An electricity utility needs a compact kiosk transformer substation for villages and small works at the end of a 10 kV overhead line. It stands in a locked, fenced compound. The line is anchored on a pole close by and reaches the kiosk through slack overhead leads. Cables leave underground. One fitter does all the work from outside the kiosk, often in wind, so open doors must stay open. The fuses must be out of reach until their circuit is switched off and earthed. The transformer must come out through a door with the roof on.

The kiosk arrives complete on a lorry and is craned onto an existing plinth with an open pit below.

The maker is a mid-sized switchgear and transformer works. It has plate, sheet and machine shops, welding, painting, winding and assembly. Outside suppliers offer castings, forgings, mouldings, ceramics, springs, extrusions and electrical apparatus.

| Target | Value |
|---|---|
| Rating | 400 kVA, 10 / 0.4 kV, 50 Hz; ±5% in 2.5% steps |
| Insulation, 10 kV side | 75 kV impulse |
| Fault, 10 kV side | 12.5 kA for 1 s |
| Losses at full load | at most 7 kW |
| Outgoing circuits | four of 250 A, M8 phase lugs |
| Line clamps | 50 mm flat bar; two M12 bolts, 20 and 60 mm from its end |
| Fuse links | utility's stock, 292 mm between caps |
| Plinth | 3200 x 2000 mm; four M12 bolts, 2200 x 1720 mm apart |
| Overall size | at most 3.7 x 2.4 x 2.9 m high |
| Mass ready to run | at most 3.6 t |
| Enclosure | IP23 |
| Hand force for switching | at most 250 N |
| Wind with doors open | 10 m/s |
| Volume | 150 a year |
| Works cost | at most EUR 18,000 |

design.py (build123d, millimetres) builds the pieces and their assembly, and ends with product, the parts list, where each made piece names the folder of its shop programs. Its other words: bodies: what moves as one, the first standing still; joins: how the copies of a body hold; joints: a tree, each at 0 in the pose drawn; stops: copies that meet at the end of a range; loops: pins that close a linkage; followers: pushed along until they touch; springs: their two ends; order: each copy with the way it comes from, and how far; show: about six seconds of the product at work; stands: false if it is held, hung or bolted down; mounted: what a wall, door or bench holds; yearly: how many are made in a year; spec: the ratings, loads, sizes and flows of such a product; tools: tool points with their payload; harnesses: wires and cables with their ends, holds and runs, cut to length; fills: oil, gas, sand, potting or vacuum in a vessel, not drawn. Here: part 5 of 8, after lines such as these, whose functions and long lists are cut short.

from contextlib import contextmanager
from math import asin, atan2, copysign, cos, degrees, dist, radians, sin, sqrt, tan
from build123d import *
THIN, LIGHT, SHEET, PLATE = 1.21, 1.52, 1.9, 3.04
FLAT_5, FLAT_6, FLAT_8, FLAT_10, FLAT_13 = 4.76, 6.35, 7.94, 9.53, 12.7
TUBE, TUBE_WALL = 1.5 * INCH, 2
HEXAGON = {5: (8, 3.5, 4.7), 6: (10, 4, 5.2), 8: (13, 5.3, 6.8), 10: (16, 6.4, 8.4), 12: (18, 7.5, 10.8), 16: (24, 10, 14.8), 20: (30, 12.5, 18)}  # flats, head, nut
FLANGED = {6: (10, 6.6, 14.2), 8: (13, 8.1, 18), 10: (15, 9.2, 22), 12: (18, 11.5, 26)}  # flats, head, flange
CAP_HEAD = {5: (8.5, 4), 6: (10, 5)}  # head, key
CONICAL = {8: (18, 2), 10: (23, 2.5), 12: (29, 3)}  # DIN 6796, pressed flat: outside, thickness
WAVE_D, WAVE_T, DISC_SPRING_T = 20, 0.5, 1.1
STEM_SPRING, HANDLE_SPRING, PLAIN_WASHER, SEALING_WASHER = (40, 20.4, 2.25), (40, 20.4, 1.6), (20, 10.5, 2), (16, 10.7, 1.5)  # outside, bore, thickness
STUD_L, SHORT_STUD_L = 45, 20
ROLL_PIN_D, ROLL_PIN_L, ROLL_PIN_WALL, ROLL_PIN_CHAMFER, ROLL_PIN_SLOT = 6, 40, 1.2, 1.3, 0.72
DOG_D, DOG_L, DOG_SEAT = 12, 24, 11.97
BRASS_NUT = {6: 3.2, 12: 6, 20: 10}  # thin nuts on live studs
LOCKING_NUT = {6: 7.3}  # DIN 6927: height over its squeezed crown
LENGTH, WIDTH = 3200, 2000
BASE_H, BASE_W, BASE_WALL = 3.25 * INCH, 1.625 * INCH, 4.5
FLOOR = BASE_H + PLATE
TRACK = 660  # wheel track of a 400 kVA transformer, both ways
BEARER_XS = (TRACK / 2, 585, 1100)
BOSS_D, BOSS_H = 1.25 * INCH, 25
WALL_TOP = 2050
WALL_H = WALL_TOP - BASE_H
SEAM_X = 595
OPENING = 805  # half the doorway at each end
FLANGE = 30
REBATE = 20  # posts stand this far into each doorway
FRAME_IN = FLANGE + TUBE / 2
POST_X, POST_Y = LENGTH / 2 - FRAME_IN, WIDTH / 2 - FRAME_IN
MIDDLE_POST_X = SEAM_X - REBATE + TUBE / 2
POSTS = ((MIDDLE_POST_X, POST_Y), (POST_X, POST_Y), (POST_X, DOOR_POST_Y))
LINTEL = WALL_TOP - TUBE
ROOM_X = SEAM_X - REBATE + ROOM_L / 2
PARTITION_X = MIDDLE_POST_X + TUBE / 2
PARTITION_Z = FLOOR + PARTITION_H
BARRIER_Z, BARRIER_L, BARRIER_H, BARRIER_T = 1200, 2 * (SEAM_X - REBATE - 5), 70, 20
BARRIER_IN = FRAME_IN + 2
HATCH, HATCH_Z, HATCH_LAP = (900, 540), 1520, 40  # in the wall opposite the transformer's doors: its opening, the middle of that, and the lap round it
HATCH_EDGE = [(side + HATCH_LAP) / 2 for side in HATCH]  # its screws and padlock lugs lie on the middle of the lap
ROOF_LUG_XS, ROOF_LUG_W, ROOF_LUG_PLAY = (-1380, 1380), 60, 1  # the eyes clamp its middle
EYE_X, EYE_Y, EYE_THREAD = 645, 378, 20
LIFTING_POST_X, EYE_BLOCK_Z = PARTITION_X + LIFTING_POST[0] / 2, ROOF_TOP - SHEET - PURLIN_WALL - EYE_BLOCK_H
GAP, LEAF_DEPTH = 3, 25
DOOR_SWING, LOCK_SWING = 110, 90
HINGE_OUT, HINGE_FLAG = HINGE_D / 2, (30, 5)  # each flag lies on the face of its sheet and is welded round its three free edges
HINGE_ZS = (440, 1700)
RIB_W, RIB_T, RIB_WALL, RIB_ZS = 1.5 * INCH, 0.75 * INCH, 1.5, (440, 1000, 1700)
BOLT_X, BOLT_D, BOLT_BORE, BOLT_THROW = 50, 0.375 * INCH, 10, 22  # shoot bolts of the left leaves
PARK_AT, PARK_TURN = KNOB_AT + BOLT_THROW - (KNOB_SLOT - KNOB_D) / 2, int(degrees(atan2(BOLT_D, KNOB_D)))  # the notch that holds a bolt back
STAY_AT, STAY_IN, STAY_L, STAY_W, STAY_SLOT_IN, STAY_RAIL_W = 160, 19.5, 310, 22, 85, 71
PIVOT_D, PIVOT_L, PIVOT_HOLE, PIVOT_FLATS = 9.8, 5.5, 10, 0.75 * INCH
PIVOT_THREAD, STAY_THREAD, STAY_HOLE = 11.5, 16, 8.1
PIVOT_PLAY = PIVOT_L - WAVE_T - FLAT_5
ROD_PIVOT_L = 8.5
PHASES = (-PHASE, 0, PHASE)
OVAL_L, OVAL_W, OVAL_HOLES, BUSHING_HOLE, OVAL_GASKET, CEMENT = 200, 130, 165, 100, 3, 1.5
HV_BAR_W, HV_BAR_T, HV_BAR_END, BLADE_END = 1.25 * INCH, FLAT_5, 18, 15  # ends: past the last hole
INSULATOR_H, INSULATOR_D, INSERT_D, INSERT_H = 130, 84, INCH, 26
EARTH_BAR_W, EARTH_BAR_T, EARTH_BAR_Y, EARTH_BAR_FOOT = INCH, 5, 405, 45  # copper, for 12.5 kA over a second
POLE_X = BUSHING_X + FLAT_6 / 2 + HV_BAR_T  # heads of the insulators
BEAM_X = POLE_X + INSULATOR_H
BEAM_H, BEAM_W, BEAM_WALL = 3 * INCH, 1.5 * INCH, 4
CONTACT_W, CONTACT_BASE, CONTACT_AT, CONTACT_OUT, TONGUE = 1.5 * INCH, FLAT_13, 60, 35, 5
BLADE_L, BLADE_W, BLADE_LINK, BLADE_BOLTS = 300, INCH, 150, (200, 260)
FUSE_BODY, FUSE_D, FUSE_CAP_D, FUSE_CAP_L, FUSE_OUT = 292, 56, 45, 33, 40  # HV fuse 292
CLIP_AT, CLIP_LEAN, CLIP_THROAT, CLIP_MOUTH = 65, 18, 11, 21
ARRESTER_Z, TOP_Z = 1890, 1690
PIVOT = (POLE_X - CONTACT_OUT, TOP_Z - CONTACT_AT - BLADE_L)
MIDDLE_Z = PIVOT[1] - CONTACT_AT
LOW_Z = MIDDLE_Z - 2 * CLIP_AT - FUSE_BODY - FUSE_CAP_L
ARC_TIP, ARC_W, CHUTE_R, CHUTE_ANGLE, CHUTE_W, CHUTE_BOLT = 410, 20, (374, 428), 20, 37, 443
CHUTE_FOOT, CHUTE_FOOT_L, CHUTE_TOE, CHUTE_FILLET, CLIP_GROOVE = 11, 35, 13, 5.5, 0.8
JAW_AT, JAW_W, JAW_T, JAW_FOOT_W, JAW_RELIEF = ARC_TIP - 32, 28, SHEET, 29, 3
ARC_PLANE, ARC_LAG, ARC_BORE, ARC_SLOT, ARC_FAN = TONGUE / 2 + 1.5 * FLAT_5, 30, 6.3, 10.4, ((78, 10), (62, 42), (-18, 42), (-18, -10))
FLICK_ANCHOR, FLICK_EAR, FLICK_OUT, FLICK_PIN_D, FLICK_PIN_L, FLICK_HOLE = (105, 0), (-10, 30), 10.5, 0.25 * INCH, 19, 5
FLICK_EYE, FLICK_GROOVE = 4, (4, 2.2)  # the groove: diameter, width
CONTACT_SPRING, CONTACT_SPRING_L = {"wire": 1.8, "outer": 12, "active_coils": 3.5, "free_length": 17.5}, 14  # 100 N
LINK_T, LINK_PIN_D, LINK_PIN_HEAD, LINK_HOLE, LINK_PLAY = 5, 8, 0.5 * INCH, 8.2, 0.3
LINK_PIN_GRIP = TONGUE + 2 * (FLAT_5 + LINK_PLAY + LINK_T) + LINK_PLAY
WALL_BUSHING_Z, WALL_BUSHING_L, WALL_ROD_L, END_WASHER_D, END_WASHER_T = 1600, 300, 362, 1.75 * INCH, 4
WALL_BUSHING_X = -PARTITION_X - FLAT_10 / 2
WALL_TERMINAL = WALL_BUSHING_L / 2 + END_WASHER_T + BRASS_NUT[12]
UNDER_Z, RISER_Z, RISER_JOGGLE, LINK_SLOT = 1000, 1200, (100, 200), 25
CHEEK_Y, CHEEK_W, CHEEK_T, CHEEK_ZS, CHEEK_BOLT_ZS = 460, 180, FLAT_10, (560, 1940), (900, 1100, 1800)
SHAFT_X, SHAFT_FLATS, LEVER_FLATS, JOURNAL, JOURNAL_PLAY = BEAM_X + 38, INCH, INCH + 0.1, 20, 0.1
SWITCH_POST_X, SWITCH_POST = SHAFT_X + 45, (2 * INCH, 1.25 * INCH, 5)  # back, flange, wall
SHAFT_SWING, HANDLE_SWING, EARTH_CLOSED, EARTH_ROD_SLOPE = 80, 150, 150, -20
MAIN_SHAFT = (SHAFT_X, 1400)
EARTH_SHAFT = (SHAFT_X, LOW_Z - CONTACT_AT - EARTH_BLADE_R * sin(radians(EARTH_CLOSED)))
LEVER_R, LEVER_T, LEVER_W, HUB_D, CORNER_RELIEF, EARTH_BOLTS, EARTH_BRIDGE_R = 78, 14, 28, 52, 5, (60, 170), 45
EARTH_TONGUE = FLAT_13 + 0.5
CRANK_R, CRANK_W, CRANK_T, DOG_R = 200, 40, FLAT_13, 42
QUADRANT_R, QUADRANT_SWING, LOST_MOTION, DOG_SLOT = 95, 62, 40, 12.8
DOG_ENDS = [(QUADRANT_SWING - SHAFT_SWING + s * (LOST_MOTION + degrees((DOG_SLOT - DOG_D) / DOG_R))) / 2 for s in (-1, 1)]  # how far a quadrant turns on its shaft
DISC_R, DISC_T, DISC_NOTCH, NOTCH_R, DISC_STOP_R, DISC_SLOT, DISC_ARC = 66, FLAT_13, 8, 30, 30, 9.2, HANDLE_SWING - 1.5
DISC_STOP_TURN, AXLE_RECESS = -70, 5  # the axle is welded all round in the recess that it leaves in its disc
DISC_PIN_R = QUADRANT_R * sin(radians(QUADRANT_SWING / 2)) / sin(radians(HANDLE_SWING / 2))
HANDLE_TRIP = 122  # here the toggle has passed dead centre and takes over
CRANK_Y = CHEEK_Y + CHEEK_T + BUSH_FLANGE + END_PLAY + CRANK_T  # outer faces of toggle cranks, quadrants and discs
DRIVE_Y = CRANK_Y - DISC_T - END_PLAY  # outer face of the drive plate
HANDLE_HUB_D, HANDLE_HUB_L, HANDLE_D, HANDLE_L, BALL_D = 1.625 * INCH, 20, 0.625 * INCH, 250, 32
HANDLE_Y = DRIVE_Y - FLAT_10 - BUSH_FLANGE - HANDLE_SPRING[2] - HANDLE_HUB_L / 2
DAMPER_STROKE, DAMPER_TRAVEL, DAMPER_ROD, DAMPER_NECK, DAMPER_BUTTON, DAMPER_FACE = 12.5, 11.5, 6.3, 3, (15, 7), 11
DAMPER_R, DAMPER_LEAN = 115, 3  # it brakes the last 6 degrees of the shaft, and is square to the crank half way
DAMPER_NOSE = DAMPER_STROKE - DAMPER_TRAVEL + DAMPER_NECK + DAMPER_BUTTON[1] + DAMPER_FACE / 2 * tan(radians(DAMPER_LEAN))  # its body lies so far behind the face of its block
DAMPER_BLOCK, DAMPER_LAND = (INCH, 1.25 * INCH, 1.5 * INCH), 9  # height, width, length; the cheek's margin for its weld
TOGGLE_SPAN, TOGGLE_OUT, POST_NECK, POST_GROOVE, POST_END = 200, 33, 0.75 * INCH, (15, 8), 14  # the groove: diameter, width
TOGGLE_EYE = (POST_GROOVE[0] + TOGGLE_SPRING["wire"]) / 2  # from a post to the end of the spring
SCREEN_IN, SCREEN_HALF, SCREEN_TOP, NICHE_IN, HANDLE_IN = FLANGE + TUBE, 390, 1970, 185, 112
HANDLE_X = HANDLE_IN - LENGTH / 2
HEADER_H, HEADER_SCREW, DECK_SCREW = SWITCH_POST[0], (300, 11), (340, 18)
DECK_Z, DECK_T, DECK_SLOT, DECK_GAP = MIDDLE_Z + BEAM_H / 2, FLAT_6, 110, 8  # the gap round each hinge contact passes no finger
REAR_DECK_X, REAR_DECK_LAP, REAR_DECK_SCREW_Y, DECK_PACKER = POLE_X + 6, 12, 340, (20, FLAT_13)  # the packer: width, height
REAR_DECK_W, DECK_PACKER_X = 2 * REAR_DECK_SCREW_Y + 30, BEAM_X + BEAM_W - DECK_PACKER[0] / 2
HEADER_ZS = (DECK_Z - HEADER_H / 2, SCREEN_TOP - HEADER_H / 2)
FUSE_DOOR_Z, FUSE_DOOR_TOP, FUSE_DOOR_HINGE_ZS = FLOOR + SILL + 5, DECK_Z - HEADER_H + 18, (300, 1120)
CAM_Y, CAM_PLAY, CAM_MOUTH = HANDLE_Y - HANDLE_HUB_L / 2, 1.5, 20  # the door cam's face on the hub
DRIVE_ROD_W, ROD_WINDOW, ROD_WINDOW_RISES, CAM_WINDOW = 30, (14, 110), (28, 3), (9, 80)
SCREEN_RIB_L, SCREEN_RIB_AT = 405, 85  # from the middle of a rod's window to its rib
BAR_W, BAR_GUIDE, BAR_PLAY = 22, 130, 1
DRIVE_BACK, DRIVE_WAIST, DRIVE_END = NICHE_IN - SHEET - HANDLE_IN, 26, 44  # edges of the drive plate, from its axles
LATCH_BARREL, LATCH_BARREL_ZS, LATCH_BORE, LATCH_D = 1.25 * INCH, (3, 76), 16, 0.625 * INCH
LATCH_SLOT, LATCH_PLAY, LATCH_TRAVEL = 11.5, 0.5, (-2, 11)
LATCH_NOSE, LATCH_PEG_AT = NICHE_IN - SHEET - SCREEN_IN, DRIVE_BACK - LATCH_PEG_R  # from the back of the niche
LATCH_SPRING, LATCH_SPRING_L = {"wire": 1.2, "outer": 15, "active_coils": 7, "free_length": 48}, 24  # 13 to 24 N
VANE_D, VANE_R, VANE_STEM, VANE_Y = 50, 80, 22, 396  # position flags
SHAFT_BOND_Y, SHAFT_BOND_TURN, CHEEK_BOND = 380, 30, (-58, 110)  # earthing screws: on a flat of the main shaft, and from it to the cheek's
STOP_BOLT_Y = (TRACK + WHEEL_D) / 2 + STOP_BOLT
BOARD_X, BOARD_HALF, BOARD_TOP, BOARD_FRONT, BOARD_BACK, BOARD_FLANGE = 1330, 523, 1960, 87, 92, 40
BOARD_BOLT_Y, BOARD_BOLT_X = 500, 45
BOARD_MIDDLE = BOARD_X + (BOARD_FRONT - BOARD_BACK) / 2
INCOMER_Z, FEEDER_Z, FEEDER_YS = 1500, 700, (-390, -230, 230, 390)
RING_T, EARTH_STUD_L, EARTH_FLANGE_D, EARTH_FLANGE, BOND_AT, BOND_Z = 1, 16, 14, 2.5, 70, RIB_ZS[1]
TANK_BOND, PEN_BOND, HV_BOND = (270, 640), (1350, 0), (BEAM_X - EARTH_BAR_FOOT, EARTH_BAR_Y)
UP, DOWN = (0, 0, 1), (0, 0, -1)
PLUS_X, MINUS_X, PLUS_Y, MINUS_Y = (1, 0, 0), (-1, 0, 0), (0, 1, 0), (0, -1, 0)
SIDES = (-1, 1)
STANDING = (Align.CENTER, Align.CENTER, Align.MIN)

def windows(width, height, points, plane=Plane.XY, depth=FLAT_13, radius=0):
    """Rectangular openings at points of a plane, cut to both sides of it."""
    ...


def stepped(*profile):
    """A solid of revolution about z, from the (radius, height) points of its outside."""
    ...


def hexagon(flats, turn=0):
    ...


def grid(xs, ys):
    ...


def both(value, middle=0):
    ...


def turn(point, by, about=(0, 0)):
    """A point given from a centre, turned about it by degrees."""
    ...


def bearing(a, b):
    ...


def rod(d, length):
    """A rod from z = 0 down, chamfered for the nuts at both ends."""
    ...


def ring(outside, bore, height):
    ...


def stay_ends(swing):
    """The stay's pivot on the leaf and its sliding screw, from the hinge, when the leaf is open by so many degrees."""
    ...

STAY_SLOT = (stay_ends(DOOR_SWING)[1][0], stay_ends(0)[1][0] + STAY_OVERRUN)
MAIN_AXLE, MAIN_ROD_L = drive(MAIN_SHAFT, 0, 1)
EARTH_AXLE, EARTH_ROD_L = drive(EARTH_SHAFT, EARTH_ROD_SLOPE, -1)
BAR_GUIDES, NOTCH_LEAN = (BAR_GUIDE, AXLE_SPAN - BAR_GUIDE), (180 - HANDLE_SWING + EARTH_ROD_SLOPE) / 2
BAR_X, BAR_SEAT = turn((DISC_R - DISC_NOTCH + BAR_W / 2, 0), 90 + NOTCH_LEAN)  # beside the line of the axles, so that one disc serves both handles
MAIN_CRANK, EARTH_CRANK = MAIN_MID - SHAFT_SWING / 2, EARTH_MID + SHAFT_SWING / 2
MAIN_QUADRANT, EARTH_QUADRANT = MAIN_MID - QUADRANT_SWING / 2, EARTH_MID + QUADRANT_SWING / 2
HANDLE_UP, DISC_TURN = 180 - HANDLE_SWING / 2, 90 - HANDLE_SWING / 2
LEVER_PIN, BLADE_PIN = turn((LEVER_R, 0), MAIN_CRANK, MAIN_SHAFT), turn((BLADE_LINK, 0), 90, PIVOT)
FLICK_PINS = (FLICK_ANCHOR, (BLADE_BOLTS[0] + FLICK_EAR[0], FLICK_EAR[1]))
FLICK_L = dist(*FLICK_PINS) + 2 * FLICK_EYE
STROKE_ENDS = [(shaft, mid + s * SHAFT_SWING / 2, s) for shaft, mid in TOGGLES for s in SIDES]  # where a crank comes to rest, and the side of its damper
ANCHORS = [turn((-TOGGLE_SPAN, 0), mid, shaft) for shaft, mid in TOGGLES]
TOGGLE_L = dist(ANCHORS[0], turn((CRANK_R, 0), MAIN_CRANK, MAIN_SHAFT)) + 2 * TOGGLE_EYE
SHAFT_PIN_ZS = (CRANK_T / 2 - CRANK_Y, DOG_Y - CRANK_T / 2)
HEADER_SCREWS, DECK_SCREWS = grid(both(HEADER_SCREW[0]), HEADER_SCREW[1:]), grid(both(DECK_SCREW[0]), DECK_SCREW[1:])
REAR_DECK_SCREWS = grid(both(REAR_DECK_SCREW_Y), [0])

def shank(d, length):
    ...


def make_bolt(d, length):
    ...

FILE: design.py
def make_cap_screw(d, length):
    with BuildPart() as screw:
        shank(d, length)
        Cylinder(CAP_HEAD[d][0] / 2, d, align=STANDING)
        extrude(Plane.XY.offset(d) * hexagon(CAP_HEAD[d][1]), -d / 2, mode=Mode.SUBTRACT)
    return screw.part


def make_set_screw(d, length):
    with BuildPart() as screw:
        shank(d, length)
        extrude(hexagon(d / 2), -d / 2, mode=Mode.SUBTRACT)
    return screw.part


def make_tapping_screw():
    with BuildPart() as screw:
        stepped((0.5, -22), (2.4, -18.2), (2.4, 0))
        Cylinder(4.55, 4, align=STANDING)
        fillet(screw.edges().sort_by(Axis.Z)[-1], 1.7)
        for width, height in ((5, 1), (1, 5)):
            windows(width, height, [(0, 0)], Plane.XY.offset(4), 2.2)
    return screw.part


def make_weld_stud(d, length):
    with BuildPart() as stud:
        add(rod(d, length))
        with Locations((0, 0, -length)):
            Cylinder(0.65 * d, 0.4 * d, align=STANDING)  # weld collar
    return stud.part


def make_earth_stud(d, length):
    with BuildPart() as stud:
        add(rod(d, length))
        with Locations((0, 0, -length)):
            Cylinder(EARTH_FLANGE_D / 2, EARTH_FLANGE, align=STANDING)
    return stud.part


def make_terminal_screw(d, length):
    """A bolt with a captive conical washer, whose underside is z = 0."""
    with BuildPart() as screw:
        Cylinder(CONICAL[d][0] / 2, CONICAL[d][1], align=STANDING)
        with Locations((0, 0, CONICAL[d][1])):
            add(make_bolt(d, length))
    return screw.part


def make_threaded_rod(d, length):
    return rod(d, length)


def make_nut(d, height=None):
    with BuildPart() as nut:
        extrude(hexagon(HEXAGON[d][0]), height or HEXAGON[d][2])
        Hole(d / 2)
    return nut.part


def make_brass_nut(d):
    return make_nut(d, BRASS_NUT[d])


def make_terminal_nut(d):
    """A nut with a captive conical washer, whose underside is z = 0."""
    with BuildPart() as nut:
        add(ring(CONICAL[d][0], d + 1, CONICAL[d][1]))
        with Locations((0, 0, CONICAL[d][1])):
            add(make_nut(d))
    return nut.part


def make_nyloc_nut(d):
    with BuildPart() as nut:
        extrude(hexagon(HEXAGON[d][0]), HEXAGON[d][2])
        Cylinder(0.45 * HEXAGON[d][0], HEXAGON[d][2] + 0.3 * d, align=STANDING)
        Hole(d / 2)
    return nut.part


def make_flange_nut(d):
    flats, _, flange = FLANGED[d]
    with BuildPart() as nut:
        Cylinder(flange / 2, 0.15 * d, align=STANDING)
        extrude(hexagon(flats), d)
        Hole(d / 2)
    return nut.part


def make_locking_nut(d):
    with BuildPart() as nut:
        add(make_flange_nut(d))
        Cylinder(0.45 * FLANGED[d][0], LOCKING_NUT[d], align=STANDING)
        Hole(d / 2)
    return nut.part


def make_wave_washer():
    return ring(WAVE_D, 10.5, WAVE_T)


def make_disc_spring():
    return ring(20, 10.2, DISC_SPRING_T)


def make_stem_spring():
    return ring(*STEM_SPRING)


def make_handle_spring():
    """Its friction keeps a handle where it is put."""
    return ring(*HANDLE_SPRING)


def make_plain_washer():
    return ring(*PLAIN_WASHER)


def make_sealing_screw(d, length):
    """A bolt with a captive bonded washer, whose underside is z = 0."""
    with BuildPart() as screw:
        Cylinder(SEALING_WASHER[0] / 2, SEALING_WASHER[2], align=STANDING)
        with Locations((0, 0, SEALING_WASHER[2])):
            add(make_bolt(d, length))
    return screw.part


def make_roll_pin():
    with BuildPart() as pin:
        with Locations((0, 0, -ROLL_PIN_L / 2)):
            Cylinder(ROLL_PIN_D / 2, ROLL_PIN_L)
            chamfer(pin.edges().filter_by(GeomType.CIRCLE), ROLL_PIN_CHAMFER, 0.5 * ROLL_PIN_WALL)
            Cylinder(ROLL_PIN_D / 2 - ROLL_PIN_WALL, ROLL_PIN_L, mode=Mode.SUBTRACT)
        with Locations((0, -ROLL_PIN_D / 2, -ROLL_PIN_L / 2)):
            Box(ROLL_PIN_SLOT, ROLL_PIN_D, ROLL_PIN_L, mode=Mode.SUBTRACT)
    return pin.part


def make_dowel(d, length):
    with BuildPart() as dowel:
        Cylinder(d / 2, length, align=STANDING)
        chamfer(dowel.edges().filter_by(GeomType.CIRCLE), d / 10)
    return dowel.part


# ================================================================ where each copy stands, in the order of assembly

places, bodies, joins, order = {}, {"frame": []}, [], []
joints, stops, loops, followers, springs = [], [], [], [], []
harnesses, earth_studs, bench = [], {}, [order]


def place(piece, where, body=None):
    """Places one copy and gives its name."""
    places.setdefault(piece, []).append(where)
    name = f"{piece}-{len(places[piece])}"
    if body:
        bodies.setdefault(body, []).append(name)
    return name


def step(names, way=UP, travel=60, then=None, **how):
    """One step of the order: the copies come from that way, round a corner if then gives a second move, unless how says otherwise."""
    if then:
        how["path"] = [[v * travel for v in way], list(then)]
    straight = {} if {"path", "in_place"} & set(how) else {"from": list(way), "travel": travel}
    bench[-1].append({"put": list(names), **(straight if bench[-1] else {}), **how})


def put(piece, *wheres, body=None, **how):
    """Places copies of a piece in one step and gives their names."""
    names = [place(piece, where, body) for where in wheres]
    step(names, **how)
    return names


@contextmanager
def group(name, **how):
    """What is put within is built aside and then brought in as one."""
    bench.append([])
    yield
    steps = bench.pop()
    bench[-1].append({"group": name, "steps": steps})
    step([f"@{name}"], **how)


def join(kind, these, those):
    """Joins two lists pair by pair; a shorter second list is shared out evenly."""
    joins.extend([name, those[k * len(those) // len(these)], kind] for k, name in enumerate(these))


def weld(these, *others):
    for those in others:
        join("weld", these, those)


def spot(where):
    return list(where.position)


def heading(where, way=UP):
    """A direction of a placed frame, in the product's."""
    return list((where * Pos(*way)).position - where.position)


def swing(where, by):
    """A turn about a placed frame's z axis, as the order takes it."""
    return {"at": spot(where), "axis": heading(where), "angle": by}


def joint(name, kind, on, where, axis=UP, **more):
    joints.append({"name": name, "type": kind, "on": on, "moves": name, "at": spot(where), "axis": heading(where, axis), **more})


def axial(piece, seats, travel, body=None, then=None):
    """Copies that each come along their own z axis; those that point alike share a step."""
    names, ways = [place(piece, seat, body) for seat in seats], [tuple(round(v, 6) for v in heading(seat)) for seat in seats]
    for way in dict.fromkeys(ways):
        step([name for name, own in zip(names, ways) if own == way], way, travel, then)
    return names


FLIP = Rot(X=180)
TO_FRONT, TO_BACK, TO_LEFT, TO_RIGHT = Rot(X=90), Rot(X=-90), Rot(Y=-90), Rot(Y=90)  # turn +z to -y, +y, -x, +x


def bolted(d, length, seats, grip=None, live=False, then=None, nuts_then=None, body=None):
    """Bolts whose heads bear at the seats, with nuts behind the grip if one is given. Joints that carry current have conical washers."""
    names = axial(f"{'Terminal screw' if live else 'Flange bolt'} M{d}x{length}", seats, length + 5, body, then)
    if grip:
        axial(f"Flange nut M{d}", [seat * Pos(Z=-grip) * FLIP for seat in seats], length - grip + 3, then=nuts_then)
    return names


def studs(length, seats, on):
    """M10 studs welded on at the seats."""
    names = axial(f"Weld stud M10x{length}", [seat * Pos(Z=length) for seat in seats], 20)
    weld(names, on)
    return names


def earth_stud(leaf, seat, on, body=None):
    """One of the two studs between which a leaf is bonded."""
    stud = axial(f"Earth stud M6x{EARTH_STUD_L}", [seat * Pos(Z=EARTH_STUD_L)], 20, body)
    weld(stud, [on])
    earth_studs.setdefault(leaf, []).append((stud[0], seat * Pos(Z=EARTH_FLANGE), body))


def upright(point, y, by=0):
    """Stands a flat piece in the plane y, its origin at (x, z), turned by degrees from +x toward +z."""
    return Pos(point[0], y, point[1]) * TO_FRONT * Rot(Z=by)


# Each wall's own frame: x to the right as seen from outside, y inward.
BLIND_SIDE, DOOR_SIDE = Pos(0, -WIDTH / 2), Pos(0, WIDTH / 2) * Rot(Z=180)
LV_END, HV_END = Pos(LENGTH / 2, 0) * Rot(Z=90), Pos(-LENGTH / 2, 0) * Rot(Z=-90)
LV_WALL, HV_WALL = Pos(PARTITION_X, 0) * Rot(Z=90), Pos(-PARTITION_X, 0) * Rot(Z=-90)
SCREEN, BOARD = HV_END * Pos(Y=SCREEN_IN), Pos(BOARD_X, 0) * Rot(Z=90)
DOORWAYS = {"lv": (LV_END, OPENING), "transformer": (DOOR_SIDE, SEAM_X), "hv": (HV_END, OPENING)}
DOOR_FRAMES = {"lv": (("Post-9", "Post-10"), "Cross rail-1", "Sill-1"), "transformer": (("Post-2", "Post-4"), "Top rail-2"), "hv": (("Post-12", "Post-11"), "Cross rail-2", "Sill-2")}
LATCH = Plane((HANDLE_X + DRIVE_BACK, -SCREEN_HALF - SHEET - LATCH_BARREL / 2, EARTH_AXLE[1]), x_dir=DOWN, z_dir=MINUS_X).location
FUSE_DOORWAY_TOP = DECK_Z - HEADER_H + TUBE
SWITCHED_OFF, EARTHED = ({f"{name} handle": HANDLE_SWING, f"{name} quadrant": QUADRANT_SWING - SHAFT_SWING} for name in ("main", "earth"))
CRANE, FROM_OUTSIDE = 2700, 600  # ways in: from above, and through a doorway
HANDS, LEAF_BODIES = {-1: "Left", 1: "Right"}, (("left door", "upper bolt", "lower bolt"), ("right door", "lock"))
OPENING_MOVES = [  # of a pair of leaves, with their seconds
    ({"lock": LOCK_SWING}, 0.2),
    ({"right door": DOOR_SWING}, 0.8),
    ({"upper bolt.slide": BOLT_THROW, "lower bolt.slide": BOLT_THROW}, 0.2),
    ({"upper bolt.turn": PARK_TURN, "lower bolt.turn": PARK_TURN}, 0.2),
    ({"left door": DOOR_SWING}, 0.8),
]
SWITCHING_MOVES = [  # of a handle and of its quadrant on the shaft, with their seconds: the slot takes the dog past dead centre, and the toggle throws the shaft ahead
    (HANDLE_SWING / 2, DOG_ENDS[1], 0.5),
    (HANDLE_TRIP, DOG_ENDS[1], 0.4),
    (HANDLE_SWING, QUADRANT_SWING - SHAFT_SWING, 0.1),
]
FEEDERS = [f"feeder {n + 1}" for n in range(len(FEEDER_YS))]
ROOF_LUGS = [wall * Pos(x, FLANGE + TUBE, LINTEL + TUBE / 2) for wall in (BLIND_SIDE, DOOR_SIDE) for x in ROOF_LUG_XS]


def hinge_line(wall, half, side):
    return wall * Pos(side * (half - GAP / 2), -HINGE_OUT)


def hinge_seats(wall, half, side):
    return [hinge_line(wall, half, side) * Pos(Z=z) for z in (FUSE_DOOR_HINGE_ZS if wall is SCREEN else HINGE_ZS)]


def hinge_post(wall, half, side, top, jamb, lintel):
    """The fixed side of a leaf: two hinge pins and the stay's rail."""
    line = hinge_line(wall, half, side)
    weld(put(f"{HANDS[side]} hinge pin", *hinge_seats(wall, half, side), way=heading(wall, MINUS_Y)), jamb)
    rail = put("Stay rail", line * Pos(-side * sum(STAY_SLOT) / 2, HINGE_OUT + STAY_SLOT_IN, top - TUBE - FLAT_5 / 2) * Rot(Y=90 + 90 * side), way=DOWN, travel=20)
    weld(rail, lintel)
    return rail[0]


def build_shell():
    """Base, floor, frame, partitions and walls: one weldment. Gives the stay rails by doorway and side."""
    blind = put("Base side", BLIND_SIDE)
    bearers = put("Floor bearer", *[Rot(Z=by) * Pos(x, 0) for x in BEARER_XS for by in (0, 180)])
    for s, bearer in zip((1, -1), bearers):
        weld(put("Tapped boss", *[Pos(s * TRACK / 2, y, BASE_H - BASE_WALL) * FLIP for y in both(STOP_BOLT_Y)], way=(-s, 0, 0)), [bearer])
    door_side = put("Base side", DOOR_SIDE, way=PLUS_Y)
    lv_end, hv_end = put("Base end", LV_END, way=PLUS_X), put("Base end", HV_END, way=MINUS_X)
    weld(bearers + lv_end + hv_end, blind, door_side)
    earths = [wall * Pos(x, BASE_W - BASE_WALL, BASE_H / 2) * TO_FRONT for wall, x in ((DOOR_SIDE, -OPENING), (HV_END, -SEAM_X))]
    weld(axial("Tapped boss", earths, 60), door_side + hv_end)
    grate, hv_floor = put("Floor grate", Pos(Z=BASE_H)), put("HV floor", Pos(-ROOM_X, 0, BASE_H))
    with group("lv floor"):
        lv_floor = put("LV floor", Pos(ROOM_X, 0, BASE_H))
        weld(put("Nut bar", *[Pos(BOARD_MIDDLE, y, BASE_H) for y in both(BOARD_BOLT_Y)], way=DOWN), lv_floor)
    weld(grate + lv_floor + hv_floor, blind, door_side)
    weld(lv_floor + hv_floor, lv_end + hv_end, bearers[2:4], bearers[4:])
    weld(bearers[:4], grate)
    weld(put("Tapped boss", *[Pos(*point, FLOOR) for point in (TANK_BOND, PEN_BOND, HV_BOND)]), grate + lv_floor + hv_floor)
    weld(put("Transformer rail", *[Pos(x, 0, FLOOR) for x in both(TRACK / 2)]), grate)

    floors, rail_z = lv_floor + hv_floor, LINTEL + TUBE / 2
    middle, corner, door = (put("Post", *[Pos(a, b, FLOOR) for a, b in grid((x, -x), both(y))]) for x, y in POSTS)
    switch_posts = put("Switch post", Pos(SWITCH_POST_X, -CHEEK_Y, FLOOR), Pos(SWITCH_POST_X, CHEEK_Y - PLATE, FLOOR) * Rot(Z=180))
    weld(switch_posts, hv_floor)
    for posts in (middle, corner, door):
        weld(posts, floors)
    lower = put("Lower partition", LV_WALL * Pos(Z=FLOOR), HV_WALL * Pos(Z=FLOOR), travel=CRANE)
    upper = put("LV partition", LV_WALL * Pos(Z=PARTITION_Z), travel=CRANE) + put("HV partition", HV_WALL * Pos(Z=PARTITION_Z), travel=CRANE)
    weld(lower, floors, upper)
    weld(middle, lower, upper)
    weld(put("Sill", *[wall * Pos(0, FLANGE, FLOOR) for wall in (LV_END, HV_END)], travel=CRANE), floors)
    tops = put("Top rail", *[Pos(0, y, rail_z) for y in both(POST_Y)])
    weld(middle + corner, 4 * tops)
    studs(SHORT_STUD_L, [lug * TO_BACK for lug in ROOF_LUGS], tops)
    cross = put("Cross rail", *[Pos(x, 0, rail_z) for x in (POST_X, -POST_X, MIDDLE_POST_X, -MIDDLE_POST_X, SWITCH_POST_X)])
    weld(cross, tops[:1], tops[1:])
    weld(door, cross[:2])
    weld(upper, cross[2:4])
    weld(switch_posts, cross[4:])
    feet = [Rot(Z=by) * Pos(LIFTING_POST_X, y) for by in (0, 180) for y in both(EYE_Y)]
    lifting = put("Lifting post", *[foot * Pos(Z=FLOOR) for foot in feet], travel=CRANE)
    weld(lifting, floors, lower, upper, put("Eye block", *[foot * Pos(EYE_X - LIFTING_POST_X, 0, EYE_BLOCK_Z) for foot in feet]))

    walls = put("Wall panel", BLIND_SIDE * Pos(Z=BASE_H), way=MINUS_Y)
    weld(walls, blind, middle[:1], middle[2:3])
    weld(put("Hatch frame", BLIND_SIDE * Pos(0, SHEET, HATCH_Z), way=PLUS_Y), walls)
    weld(put("Padlock lug", *[BLIND_SIDE * Pos(x, 0, HATCH_Z) for x in both(HATCH_EDGE[0])], way=MINUS_Y), walls)
    corners = []
    for (sx, sy), turned_by in zip(grid((1, -1), SIDES), (Rot(), FLIP, Rot(Y=180), Rot(Z=180))):
        corners += put("Corner panel", Pos(sx * LENGTH / 2, sy * WIDTH / 2, BASE_H + WALL_H / 2) * turned_by, travel=CRANE)
    weld(corners, 2 * (blind + door_side), lv_end + hv_end, middle, door)

    jambs = {"lv": corners[:2], "transformer": corners[1::2], "hv": corners[:1:-1]}
    lintels = {"lv": cross[:1], "transformer": tops[1:], "hv": cross[1:2]}
    stay_rails = {(room, side): hinge_post(wall, half, side, WALL_TOP, [jamb], lintels[room]) for room, (wall, half) in DOORWAYS.items() for side, jamb in zip(SIDES, jambs[room])}

    middle_z = (SCREEN_TOP + FLOOR) / 2
    left = put("Side screen", SCREEN * Pos(-SCREEN_HALF, 0, middle_z) * Rot(Y=180), path=[[200, 0, 0], [0, 0, CRANE]])
    right = put("Drive screen", SCREEN * Pos(SCREEN_HALF, 0, middle_z), path=[[200, 0, 0], [0, 0, CRANE]])
    weld(right + left, hv_floor, door[2:])
    rib_zs = [axle[1] + rise + s * SCREEN_RIB_AT for axle, rise, s in zip((MAIN_AXLE, EARTH_AXLE), ROD_WINDOW_RISES, SIDES)]
    weld(put("Screen rib", *[HV_END * Pos((SCREEN_HALF + OPENING) / 2, NICHE_IN + RIB_T / 2, z) for z in rib_zs], way=PLUS_X, then=(0, 0, CRANE)), right)
    headers = put("Screen header", *[SCREEN * Pos(0, FLANGE, z) for z in HEADER_ZS], way=MINUS_X, travel=200)
    weld(headers, left, right)
    weld(put("Screen hood", SCREEN * Pos(Z=SCREEN_TOP), path=[[100, 0, 0], [0, 0, 200]]), headers[1:], left, right)
    weld(put("Latch barrel", LATCH, way=MINUS_Y, then=(-250, 0, 0)), right)
    weld(put("Drive plate", upright(EARTH_AXLE, FLAT_10 / 2 - DRIVE_Y), way=MINUS_X, travel=250), right)
    stay_rails["fuse"] = hinge_post(SCREEN, SCREEN_HALF, -1, FUSE_DOORWAY_TOP, left, headers[:1])
    hooks = put("Barrier hook", *[DOOR_SIDE * Pos(x, BARRIER_IN, BARRIER_Z) for x in both(SEAM_X - REBATE - FLANGE / 2)], way=PLUS_Y, travel=100)
    weld(hooks, middle[1::2])
    for room, (wall, half) in DOORWAYS.items():
        for side, post in zip(SIDES, DOOR_FRAMES[room][0]):
            earth_stud((room, side), wall * Pos(side * (half - REBATE), FRAME_IN, BOND_Z) * Rot(Y=-90 * side), post)
    earth_stud(("fuse", -1), SCREEN * Pos(-SCREEN_HALF, FRAME_IN, BOND_Z) * TO_RIGHT, left[0])
    bolted(12, 25, [seat * Pos(Z=BOSS_H) for seat in earths], live=True)
    return stay_rails


def insulators(name, seats, way):
    """Post insulators, each with an insert cemented into both ends."""
    for k, seat in enumerate(seats):
        with group(f"{name} insulator {k + 1}", way=way, travel=100):
            porcelain = put("Post insulator", seat)
            join("glue", axial("Insulator insert", [seat * Pos(Z=INSULATOR_H), seat * FLIP], 35), porcelain)


def sprung_bolts(seats, grip, length, body):
    """M6 screws whose springs press a pair of blades onto their tongue."""
    screws = axial(f"Cap screw M6x{length}", seats, length + 5, body=body)
    behind = [seat * Pos(Z=-grip) * FLIP for seat in seats]
    axial("Contact spring", behind, 35, body=body)
    axial("Locking nut M6", [seat * Pos(Z=CONTACT_SPRING_L) for seat in behind], 20, body=body)
    return screws


def build_blade(blade, hinge):
    """A pair of main blades, and the quick-break arcing blade that turns on their inner screw."""
    arcing, face = f"arcing {blade}", hinge * Pos(Z=TONGUE / 2 + FLAT_5)
    axle = hinge * Pos(BLADE_BOLTS[0], 0, ARC_PLANE)
    put("Blade spacer", hinge * Pos(Z=(TONGUE - FLAT_5) / 2), body=blade)
    pair = put("Switch blade", *[hinge * Pos(Z=z) for z in both((TONGUE + FLAT_5) / 2)], body=blade, way=MINUS_X)
    join("solder", axial("Flick pin", [face * Pos(*FLICK_PINS[0])], 10, body=blade), pair[1:])
    quick = axial("Arcing blade", [axle], 20, body=arcing)
    join("solder", axial("Flick pin", [face * Pos(*FLICK_PINS[1], FLAT_5)], 10, body=arcing), quick)
    sprung_bolts([face * Pos(BLADE_BOLTS[0], 0, FLAT_5)], TONGUE + 3 * FLAT_5, 45, blade)
    outer = sprung_bolts([face * Pos(BLADE_BOLTS[1], 0)], TONGUE + 2 * FLAT_5, 40, blade)
    start = face * Pos(*FLICK_ANCHOR, FLAT_5 + FLICK_OUT) * Rot(Z=bearing(*FLICK_PINS)) * TO_RIGHT * Pos(Z=-FLICK_EYE) * Rot(Z=90)
    spring = put("Flick spring", start, body=blade, way=MINUS_Y, travel=20)
    springs.append({"copy": spring[0], "from": [blade, spot(start)], "to": [arcing, spot(start * Pos(Z=FLICK_L))]})
    joint(blade, "hinge", "frame", hinge)
    joint(arcing, "hinge", blade, axle, range=[-ARC_LAG, 0], after={**open_doors("hv"), **SWITCHED_OFF})  # it lags during the opening stroke, not after it
    stops.extend({"joint": arcing, "at": at, "between": quick + outer} for at in (-ARC_LAG, 0))


def build_wall_bushings():
    for k, y in enumerate(PHASES):
        middle = Pos(WALL_BUSHING_X, y, WALL_BUSHING_Z) * TO_LEFT
        ends = [middle * turned_by * Pos(Z=WALL_BUSHING_L / 2) for turned_by in (Rot(), FLIP)]
        with group(f"wall bushing {k + 1}", way=MINUS_X, travel=220):
            porcelain = put("Wall bushing", middle)
            join("glue", put("Bushing flange", middle * Pos(Z=-FLAT_10 / 2), way=PLUS_X, travel=180), porcelain)
            axial("Wall bushing rod", [middle * Pos(Z=WALL_ROD_L / 2)], WALL_ROD_L)
            axial("End washer", ends, 40)
            axial("Brass nut M12", [end * Pos(Z=END_WASHER_T) for end in ends], 40)
    bolted(10, 25, [Pos(-PARTITION_X - FLAT_10, y, z) * TO_LEFT for y, z in grid(PHASES, both(OVAL_HOLES / 2, WALL_BUSHING_Z))], FLAT_10 + SHEET, nuts_then=(40, 0, 0))
    feet = [Pos(-PARTITION_X, y, RISER_Z) * TO_LEFT for y in PHASES]
    insulators("riser", feet, MINUS_X)
    bolted(10, 20, [foot * FLIP * Pos(Z=SHEET) for foot in feet], then=(100, 0, 0))


def shaft_flats(y):
    """A seat on the tapped flat of each shaft."""
    shafts = {"main shaft": (MAIN_SHAFT, MAIN_CRANK), "earth shaft": (EARTH_SHAFT, EARTH_CRANK + 180)}
    return {name: upright(shaft, y, by + SHAFT_BOND_TURN) * TO_RIGHT * Pos(Z=SHAFT_FLATS / 2) for name, (shaft, by) in shafts.items()}


DAMPER_SEATS = [
    upright(turn((DAMPER_R, s * CRANK_W / 2), by, shaft), CHEEK_Y + CHEEK_T + DAMPER_BLOCK[0] / 2, by - s * (90 + DAMPER_LEAN)) * TO_RIGHT * Rot(Z=90 - 90 * s)
    for shaft, by, s in STROKE_ENDS
]


def build_damper(name, seat, pressed, crank):
    """It is screwed into its block from behind. Its own spring puts the rod out again when the crank leaves."""
    nose = seat * Pos(Z=-DAMPER_NOSE)
    parts = [place("Damper body", nose), place("Damper rod", nose * Pos(Z=-pressed), name)]
    step(parts, heading(seat, DOWN))
    joint(name, "slide", "frame", nose, DOWN, range=[-pressed, DAMPER_STROKE - pressed])
    followers.append({"joint": name, "between": [parts[1], crank], "toward": -1})


def build_shaft(name, shaft, crank, quadrant, anchor, cheeks, blocks, after):
    """A shaft through its levers and bushes, with the toggle and its dampers at +y, and the loose quadrant and its dog at -y."""
    body, outside, sense = f"{name} shaft", CHEEK_Y + CHEEK_T, 1 if quadrant > crank else -1
    put("Switch shaft", upright(shaft, 0, crank), body=body, way=MINUS_Y, travel=1000)
    join("press", axial("Shaft bush", [upright(shaft, -outside), upright(shaft, outside) * FLIP], 40), cheeks)
    seats, pin = [upright(shaft, -z, crank) for z in SHAFT_PIN_ZS], turn((CRANK_R, 0), crank, shaft)
    with group(f"{name} crank", way=PLUS_Y):
        cranks = put("Crank", seats[0], body=body)
        post = axial("Spring post", [upright(pin, CRANK_Y) * FLIP], 20, body=body)
        weld(post, cranks)
    loose = upright(shaft, CRANK_T / 2 - CRANK_Y, quadrant)
    slotted = axial("Drive quadrant", [loose], 40, body=f"{name} quadrant")
    with group(f"{name} dog", way=MINUS_Y):
        cranks += put("Dog crank", seats[1], body=body)
        dog = axial("Dog", [seats[1] * Pos(DOG_R, 0, CRANK_T / 2 - DOG_L)], 30, body=body)
        join("press", dog, cranks[1:])
    join("press", axial("Roll pin", [seat * TO_BACK * Pos(Z=ROLL_PIN_L / 2) for seat in seats], 45, body=body), cranks)
    start = upright(anchor, CRANK_Y + TOGGLE_OUT, bearing(anchor, pin)) * TO_RIGHT * Pos(Z=-TOGGLE_EYE) * Rot(Z=90)
    spring = put("Toggle spring", start, way=PLUS_Y)
    springs.append({"copy": spring[0], "from": ["frame", spot(start)], "to": [body, spot(start * Pos(Z=TOGGLE_L))]})
    joint(body, "hinge", "frame", upright(shaft, 0), (0, 0, sense), range=[0, SHAFT_SWING], holds_by=spring + post, after=after)
    joint(f"{name} quadrant", "hinge", body, loose, (0, 0, sense), range=DOG_ENDS)
    for stroke, at, (block, seat) in zip(("closing", "opening"), (0, SHAFT_SWING)[::sense], blocks):
        build_damper(f"{name} {stroke} damper", seat, 0 if at else DAMPER_TRAVEL, cranks[0])
        stops.append({"joint": body, "at": at, "between": [cranks[0], block]})
    stops.extend({"joint": f"{name} quadrant", "at": at, "between": slotted + dog} for at in DOG_ENDS)
    followers.append({"joint": f"{name} quadrant", "between": slotted + dog, "pushed": True})


def build_earth_bars():
    """Behind the arresters and down the front of the beams."""
    across = put("Arrester bar", Pos(BEAM_X, 0, ARRESTER_Z) * TO_LEFT, way=MINUS_X)
    weld(put("Earth bar", Pos(BEAM_X, EARTH_BAR_Y, FLOOR + BOSS_H) * Rot(Z=-90), way=MINUS_X), across)
    bolted(10, 25, [Pos(BEAM_X - EARTH_BAR_T, EARTH_BAR_Y, LOW_Z) * TO_LEFT], EARTH_BAR_T + BEAM_WALL, live=True)


def build_rear_deck():
    seat = Pos(DECK_PACKER_X, 0, DECK_Z + DECK_PACKER[1]) * Rot(Z=-90)
    put("Deck packer", seat, way=PLUS_X)
    put("Rear deck", seat, then=(-400, 0, 0))
    bolted(6, 25, [seat * Pos(x, y, DECK_T) for x, y in REAR_DECK_SCREWS])

def build_switch():
    """The three-pole switch is built and adjusted on the bench, and bolted to its posts as one."""
    def heads(z, tongue):
        return [Plane((POLE_X, y, z), x_dir=tongue, z_dir=MINUS_X).location for y in PHASES]

    top, middle, low = heads(TOP_Z, DOWN), heads(MIDDLE_Z, UP), heads(LOW_Z, DOWN)
    with group("switch", path=[[-135, 0, 0], [0, 0, 500], [-25, 0, 0], [0, 0, CRANE]]):
        cheeks = put("Switch cheek", upright((SHAFT_X, CHEEK_ZS[0]), -CHEEK_Y - CHEEK_T / 2))
        beams = put("Switch beam", *[upright((BEAM_X, z), 0, -90) for z in (LOW_Z, MIDDLE_Z, TOP_Z, ARRESTER_Z)], way=PLUS_Y)
        cheeks += put("Switch cheek", upright((SHAFT_X, CHEEK_ZS[0]), CHEEK_Y + CHEEK_T / 2), way=PLUS_Y)
        weld(beams, cheeks[:1], cheeks[1:])
        blocks = put("Damper block", *DAMPER_SEATS, way=PLUS_Y)
        weld(blocks, cheeks[1:])
        stroke_ends = list(zip(blocks, DAMPER_SEATS))
        weld(axial("Spring anchor", [upright(point, CHEEK_Y + CHEEK_T) * FLIP for point in ANCHORS], 15), cheeks[1:])
        feet = [Pos(BEAM_X, y, z) * TO_LEFT for z in (LOW_Z, MIDDLE_Z, TOP_Z, ARRESTER_Z) for y in PHASES]
        insulators("pole", feet[:-3], MINUS_X)
        bolted(10, 20, [foot * FLIP * Pos(Z=BEAM_WALL) for foot in feet[:-3]])
        build_earth_bars()
        axial("Surge arrester", [foot * Pos(Z=EARTH_BAR_T) for foot in feet[-3:]], 100)
        bolted(10, 25, [foot * FLIP * Pos(Z=BEAM_WALL) for foot in feet[-3:]])
        put("HV dropper", *[Pos(POLE_X, y, TOP_Z) for y in PHASES], way=MINUS_X)
        put("HV riser", *[Pos(POLE_X, y, LOW_Z) for y in PHASES], path=[[0, 0, 120], [400, 0, 0]])
        axial("Fixed contact", top, 60)
        axial("Hinge contact", middle, 60)
        axial("Earth contact", low, 60)
        bolted(10, 35, [head * Pos(Z=CONTACT_BASE) for head in top + middle + low], live=True)
        seats = [head * Pos(-CLIP_AT, 0, CONTACT_BASE) for head in middle + low]
        clips = axial("Fuse clip", seats, 60)
        bolted(8, 12, [seat * Pos(Z=LIGHT) for seat in seats], live=True)

        build_rear_deck()
        for pole, y in zip("abc", PHASES):
            blade, link_body, hinge = f"blade {pole}", f"link {pole}", upright(PIVOT, y, 90)
            with group(blade, way=MINUS_X):
                build_blade(blade, hinge)
            faces = [hinge * turned_by * Pos(Z=TONGUE / 2 + FLAT_5) for turned_by in (Rot(), FLIP)]
            axial("Disc spring", faces, 10, body=blade)
            axial("Bolt M10x30", [faces[0] * Pos(Z=DISC_SPRING_T)], 35, body=blade)
            axial("Nyloc nut M10", [faces[1] * Pos(Z=DISC_SPRING_T)], 20, body=blade)
            along = upright(LEVER_PIN, y, bearing(LEVER_PIN, BLADE_PIN))
            put("Pole link", *[along * Pos(Z=z) for z in both(TONGUE / 2 + FLAT_5 + LINK_PLAY + LINK_T / 2)], body=link_body, way=MINUS_X, travel=320)
            put("Pole lever", upright(MAIN_SHAFT, y, MAIN_CRANK), body="main shaft", way=PLUS_X, travel=50)
            ends = [upright(point, y) * Pos(Z=(LINK_PIN_GRIP - LINK_PLAY) / 2) for point in (BLADE_PIN, LEVER_PIN)]
            axial("Link pin", ends, 35, body=link_body)
            put("E-clip", *[end * Pos(Z=0.05 - LINK_PIN_GRIP - CLIP_GROOVE) for end in ends], body=link_body, way=MINUS_X, travel=15)
            joint(link_body, "hinge", "main shaft", along)
            loops.append({"between": [link_body, blade], "at": spot(upright(BLADE_PIN, y)), "axis": list(MINUS_Y)})
        hinges = [upright(PIVOT, y, 90) for y in PHASES]
        put("Arcing contact", *hinges, travel=50, then=(-200, 0, 0))
        put("Arc chute", *hinges, path=[[0, 0, 50], [-200, 0, 0]])
        bolted(8, 20, [hinge * Pos(CHUTE_BOLT, CONTACT_BASE - CONTACT_OUT + JAW_T + CHUTE_FOOT) * TO_BACK for hinge in hinges])
        build_shaft("main", MAIN_SHAFT, MAIN_CRANK, MAIN_QUADRANT, ANCHORS[0], cheeks, stroke_ends[:2], open_doors("hv"))

        for pole, y in zip("abc", PHASES):
            hub = upright(EARTH_SHAFT, y, EARTH_CLOSED + SHAFT_SWING)
            with group(f"earth blade {pole}", way=DOWN, travel=150):
                put("Earth lever", hub * Pos(Z=(EARTH_TONGUE - FLAT_13) / 2), body="earth shaft")
                put("Earth blade", *[hub * Pos(Z=z) for z in both((EARTH_TONGUE + FLAT_5) / 2)], body="earth shaft", way=heading(hub, PLUS_Y))
                sprung_bolts([hub * Pos(x, 0, EARTH_TONGUE / 2 + FLAT_5) for x in EARTH_BOLTS], EARTH_TONGUE + 2 * FLAT_5, 45, "earth shaft")
        build_shaft("earth", EARTH_SHAFT, EARTH_CRANK, EARTH_QUADRANT, ANCHORS[1], cheeks, stroke_ends[2:], {**open_doors("hv"), **SWITCHED_OFF})
        bond_main_shaft()
        edges = [hub * Pos(EARTH_BRIDGE_R, LEVER_W / 2) * TO_BACK for hub in places["Earth lever"]]
        axial("Earth bridge", edges[1:2], 60, body="earth shaft")
        star = bolted(8, 25, [edge * Pos(Z=EARTH_BAR_T) for edge in edges], live=True, body="earth shaft")
        for body, piece in (("main shaft", "Pole lever"), ("earth shaft", "Earth lever")):
            axial("Set screw M6x12", [hub * TO_FRONT * Pos(Z=SHAFT_FLATS / 2 + 12) for hub in places[piece]], 20, body=body, then=(0, 60, 0))
        for body, flat in shaft_flats(-VANE_Y).items():
            axial("Position flag", [flat * Rot(Z=-90)], 30, body=body)
            bolted(8, 20, [flat * Pos(Z=SHEET)], body=body)

    put("Switch packer", Pos(SWITCH_POST_X, CHEEK_Y), way=PLUS_X, travel=90)
    for s, facing, packing in zip(SIDES, (TO_FRONT, TO_BACK), (0, PLATE)):
        seats = [Pos(SWITCH_POST_X, s * (CHEEK_Y + CHEEK_T), z) * facing for z in CHEEK_BOLT_ZS]
        bolted(10, 30, seats, CHEEK_T + packing + SWITCH_POST[2], then=(150, 0, 0), nuts_then=(0, -s * 80, 0))
    bond_earthing_switch(star[-1], edges[-1] * Pos(Z=EARTH_BAR_T))
    bolted(10, 25, [Pos(-PARTITION_X - INSULATOR_H - HV_BAR_T, y, RISER_Z) * TO_LEFT for y in PHASES], live=True, then=(0, 80, 0))
    axial("Terminal nut M12", [Pos(WALL_BUSHING_X - WALL_TERMINAL - HV_BAR_T, y, WALL_BUSHING_Z) * TO_LEFT for y in PHASES], 20)
    fuses = put("HV fuse", *[Pos(POLE_X - CONTACT_BASE - FUSE_OUT, y, (MIDDLE_Z + LOW_Z) / 2) for y in PHASES], way=MINUS_X, travel=550)
    join("snap", fuses + fuses, clips)


def build_drive(name, axle, slope, quadrant_pin, after):
    """Handle, blocking disc and rod of one shaft. The earthing handle carries the door cam."""
    handle, rod_body = f"{name} handle", f"{name} rod"
    disc_turn = slope + DISC_TURN
    pin, hub = turn((DISC_PIN_R, 0), disc_turn, axle), upright(axle, -HANDLE_Y, HANDLE_UP)
    bush = axial("Shaft bush", [upright(axle, FLAT_10 - DRIVE_Y) * FLIP], 15, then=(-200, 0, 0))
    dowel = axial("Dowel", [upright(turn((DISC_STOP_R, 0), slope + DISC_STOP_TURN, axle), FLAT_10 - DRIVE_Y)], 20)
    join("press", bush + dowel, ["Drive plate-1"])
    with group(handle, way=MINUS_X, travel=250):
        hubs = put("Handle hub", hub, body=handle)
        weld(axial("Handle lever", [hub * TO_RIGHT], 20, body=handle), hubs)
        if name == "earth":
            weld(put("Door cam", upright(axle, -CAM_Y), body=handle, way=PLUS_Y), hubs)
        axial("Ball knob", [hub * TO_RIGHT * Pos(Z=HANDLE_L)], 20, body=handle)
        spring = axial("Handle spring", [hub * Pos(Z=HANDLE_HUB_L / 2)], 20, body=handle)
    if name == "earth":
        build_door_latch()
    with group(f"{name} disc", path=[[0, -50, 0], [-250, 0, 0]]):
        disc = put("Drive disc", upright(axle, DISC_T / 2 - CRANK_Y, disc_turn), body=handle)
        weld(axial("Drive axle", [upright(axle, -CRANK_Y, HANDLE_UP)], 50, body=handle), disc)
    join("press", axial("Roll pin", [hub * TO_BACK * Pos(Z=ROLL_PIN_L / 2)], 45, body=handle), hubs)
    along = upright(pin, -CRANK_Y - ROD_PIVOT_L / 2, bearing(pin, quadrant_pin))
    put(f"{name.capitalize()} rod", along, body=rod_body, way=heading(along, MINUS_X), travel=800)
    axial("Rod screw", [upright(pin, -CRANK_Y)], 25, handle)
    axial("Rod screw", [upright(quadrant_pin, -CRANK_Y)], 25, f"{name} quadrant", (100, 0, 0))
    joint(handle, "hinge", "frame", hub, range=[0, HANDLE_SWING], holds_by=spring + bush, after=after)
    joint(rod_body, "hinge", handle, along)
    loops.append({"between": [rod_body, f"{name} quadrant"], "at": spot(upright(quadrant_pin, -CRANK_Y - ROD_PIVOT_L / 2)), "axis": list(MINUS_Y)})
    stops.extend({"joint": handle, "at": at, "between": disc + dowel} for at in (0, HANDLE_SWING))
    return disc[0]


def pivot(seat, body, then):
    """A shoulder screw with a wave washer under its head."""
    washer = axial("Wave washer", [seat * Pos(Z=PIVOT_L - WAVE_T)], 8, body, then)
    return axial("Stay screw", [seat], STAY_THREAD + PIVOT_L + 1, body, then)[0], washer[0]


def build_drives():
    opened = open_doors("hv")
    seat = Pos(BAR_X, 0) * upright(EARTH_AXLE, -DRIVE_Y, 90)
    bar = put("Interlock bar", seat * Pos(Z=PIVOT_PLAY + FLAT_5 / 2), body="interlock", way=MINUS_X, travel=200)
    axial("Pivot screw", [seat * Pos(x, 0) for x in BAR_GUIDES], 25)
    build_drive("main", MAIN_AXLE, 0, turn((QUADRANT_R, 0), MAIN_QUADRANT, MAIN_SHAFT), opened)
    earth_disc = build_drive("earth", EARTH_AXLE, EARTH_ROD_SLOPE, turn((QUADRANT_R, 0), EARTH_QUADRANT, EARTH_SHAFT), {**opened, **SWITCHED_OFF})
    joint("interlock", "slide", "frame", seat * Pos(BAR_GUIDE, 0), PLUS_X, range=[0, DISC_NOTCH + BAR_PLAY / 2])
    followers.append({"joint": "interlock", "between": [bar[0], earth_disc], "toward": -1})


def open_doors(room, moves=len(OPENING_MOVES)):
    """The first so many moves that open a room."""
    return {f"{room} {name}": value for move, _ in OPENING_MOVES[:moves] for name, value in move.items()}


def build_lock(name, seat, body):
    step([place("Lock barrel", seat, body), place("Lock plug", seat, name)], heading(seat), 40)
    axial("Lock nut", [seat * Pos(Z=-SHEET) * FLIP], 35, body=body)
    joint(name, "hinge", body, seat, range=[0, LOCK_SWING])


def lock_cam(name, seat, *moves):
    put("Lock cam", seat * Pos(Z=-LEAF_DEPTH - 0.1) * FLIP, body=name, path=[heading(seat, move) for move in (*moves, (0, 0, -100))])


@contextmanager
def with_stay(door, wall, half, side, top, rail, after):
    """The stay is put into its rail, the leaf is hung, and the two are joined. The slot ends the swing, a wave washer brakes it, and the notch holds the leaf open."""
    line, arm_top = hinge_line(wall, half, side), top - TUBE - FLAT_5 - PIVOT_PLAY
    near, far = [(-side * x, y) for x, y in stay_ends(0)]
    stay, seat = door.replace("door", "stay"), line * Pos(*near, arm_top - FLAT_5 / 2) * Rot(Z=bearing(near, far))
    put("Stay arm", seat, body=stay, way=DOWN, travel=15, then=heading(wall, (0, -200, 0)))
    screw, washer = pivot(line * Pos(*far, arm_top), stay, heading(wall, (0, 70, 0)))
    axial("Nyloc nut M8", [line * Pos(*far, arm_top - FLAT_5) * FLIP], 12, stay, heading(wall, (0, -200, 0)))
    yield
    axial("Pivot screw", [line * Pos(*near, arm_top + PIVOT_PLAY) * FLIP], STAY_THREAD + PIVOT_L + 1, door, heading(wall, (0, 120, 0)))  # screwed in with the leaf open
    joint(door, "hinge", "frame", hinge_seats(wall, half, side)[0], (0, 0, side), range=[0, DOOR_SWING], holds_by=[washer, rail], after=after)
    joint(stay, "hinge", door, seat)
    loops.append({"between": ["frame", stay], "type": "slot", "at": spot(line * Pos(*far, arm_top + FLAT_5 / 2)), "axis": list(UP), "along": heading(wall, PLUS_X)})
    stops.append({"joint": door, "at": DOOR_SWING, "between": [screw, rail]})


def hinge_side(wall, half, side, top, skin, body):
    """Hinge sockets and stay bracket of a leaf."""
    weld(put(f"{HANDS[side]} hinge socket", *hinge_seats(wall, half, side), body=body, way=heading(wall, MINUS_Y)), skin)
    seat = hinge_line(wall, half, side) * Pos(0, HINGE_OUT + SHEET, top - TUBE - FLAT_5 + FLAT_13 / 2) * Rot(Y=90 + 90 * side)
    weld(put("Stay bracket", seat, body=body, way=heading(wall, PLUS_Y)), skin)


def build_door_latch():
    """It holds the earthing handle, and through the interlock bar the main one, while the fuse door stands open."""
    spring = axial("Latch spring", [LATCH], 150)
    plunger = axial("Latch plunger", [LATCH], 150, body="door latch")
    catch = axial("Latch peg", [LATCH * Pos(0, LATCH_D / 2, LATCH_PEG_AT) * TO_BACK], 80, body="door latch")
    joint("door latch", "slide", "frame", LATCH * Pos(Z=LATCH_PEG_AT), range=list(LATCH_TRAVEL))
    stops.extend({"joint": "door latch", "at": at, "between": [*catch, "Latch barrel-1"]} for at in LATCH_TRAVEL)
    springs.append({"copy": spring[0], "from": ["frame", spot(LATCH)], "to": ["door latch", spot(LATCH * Pos(Z=LATCH_SPRING_L))]})
    followers.append({"joint": "door latch", "between": [*plunger, "Door hook-1"], "toward": 1})


def glaze(sheet, face, z, body=None):
    join("glue", put("Window pane", face * Pos(0, SHEET, z) * TO_BACK, body=body, way=PLUS_X), sheet)


def build_deck():
    """It parts the fuse bay from the line side, and only a spanner takes it off."""
    deck = SCREEN * Pos(0, FLANGE, DECK_Z)
    put("Insulating deck", deck, way=MINUS_X, travel=700)
    bolted(6, 12, [deck * Pos(x, y, DECK_T) for x, y in DECK_SCREWS], then=(-150, 0, 0))
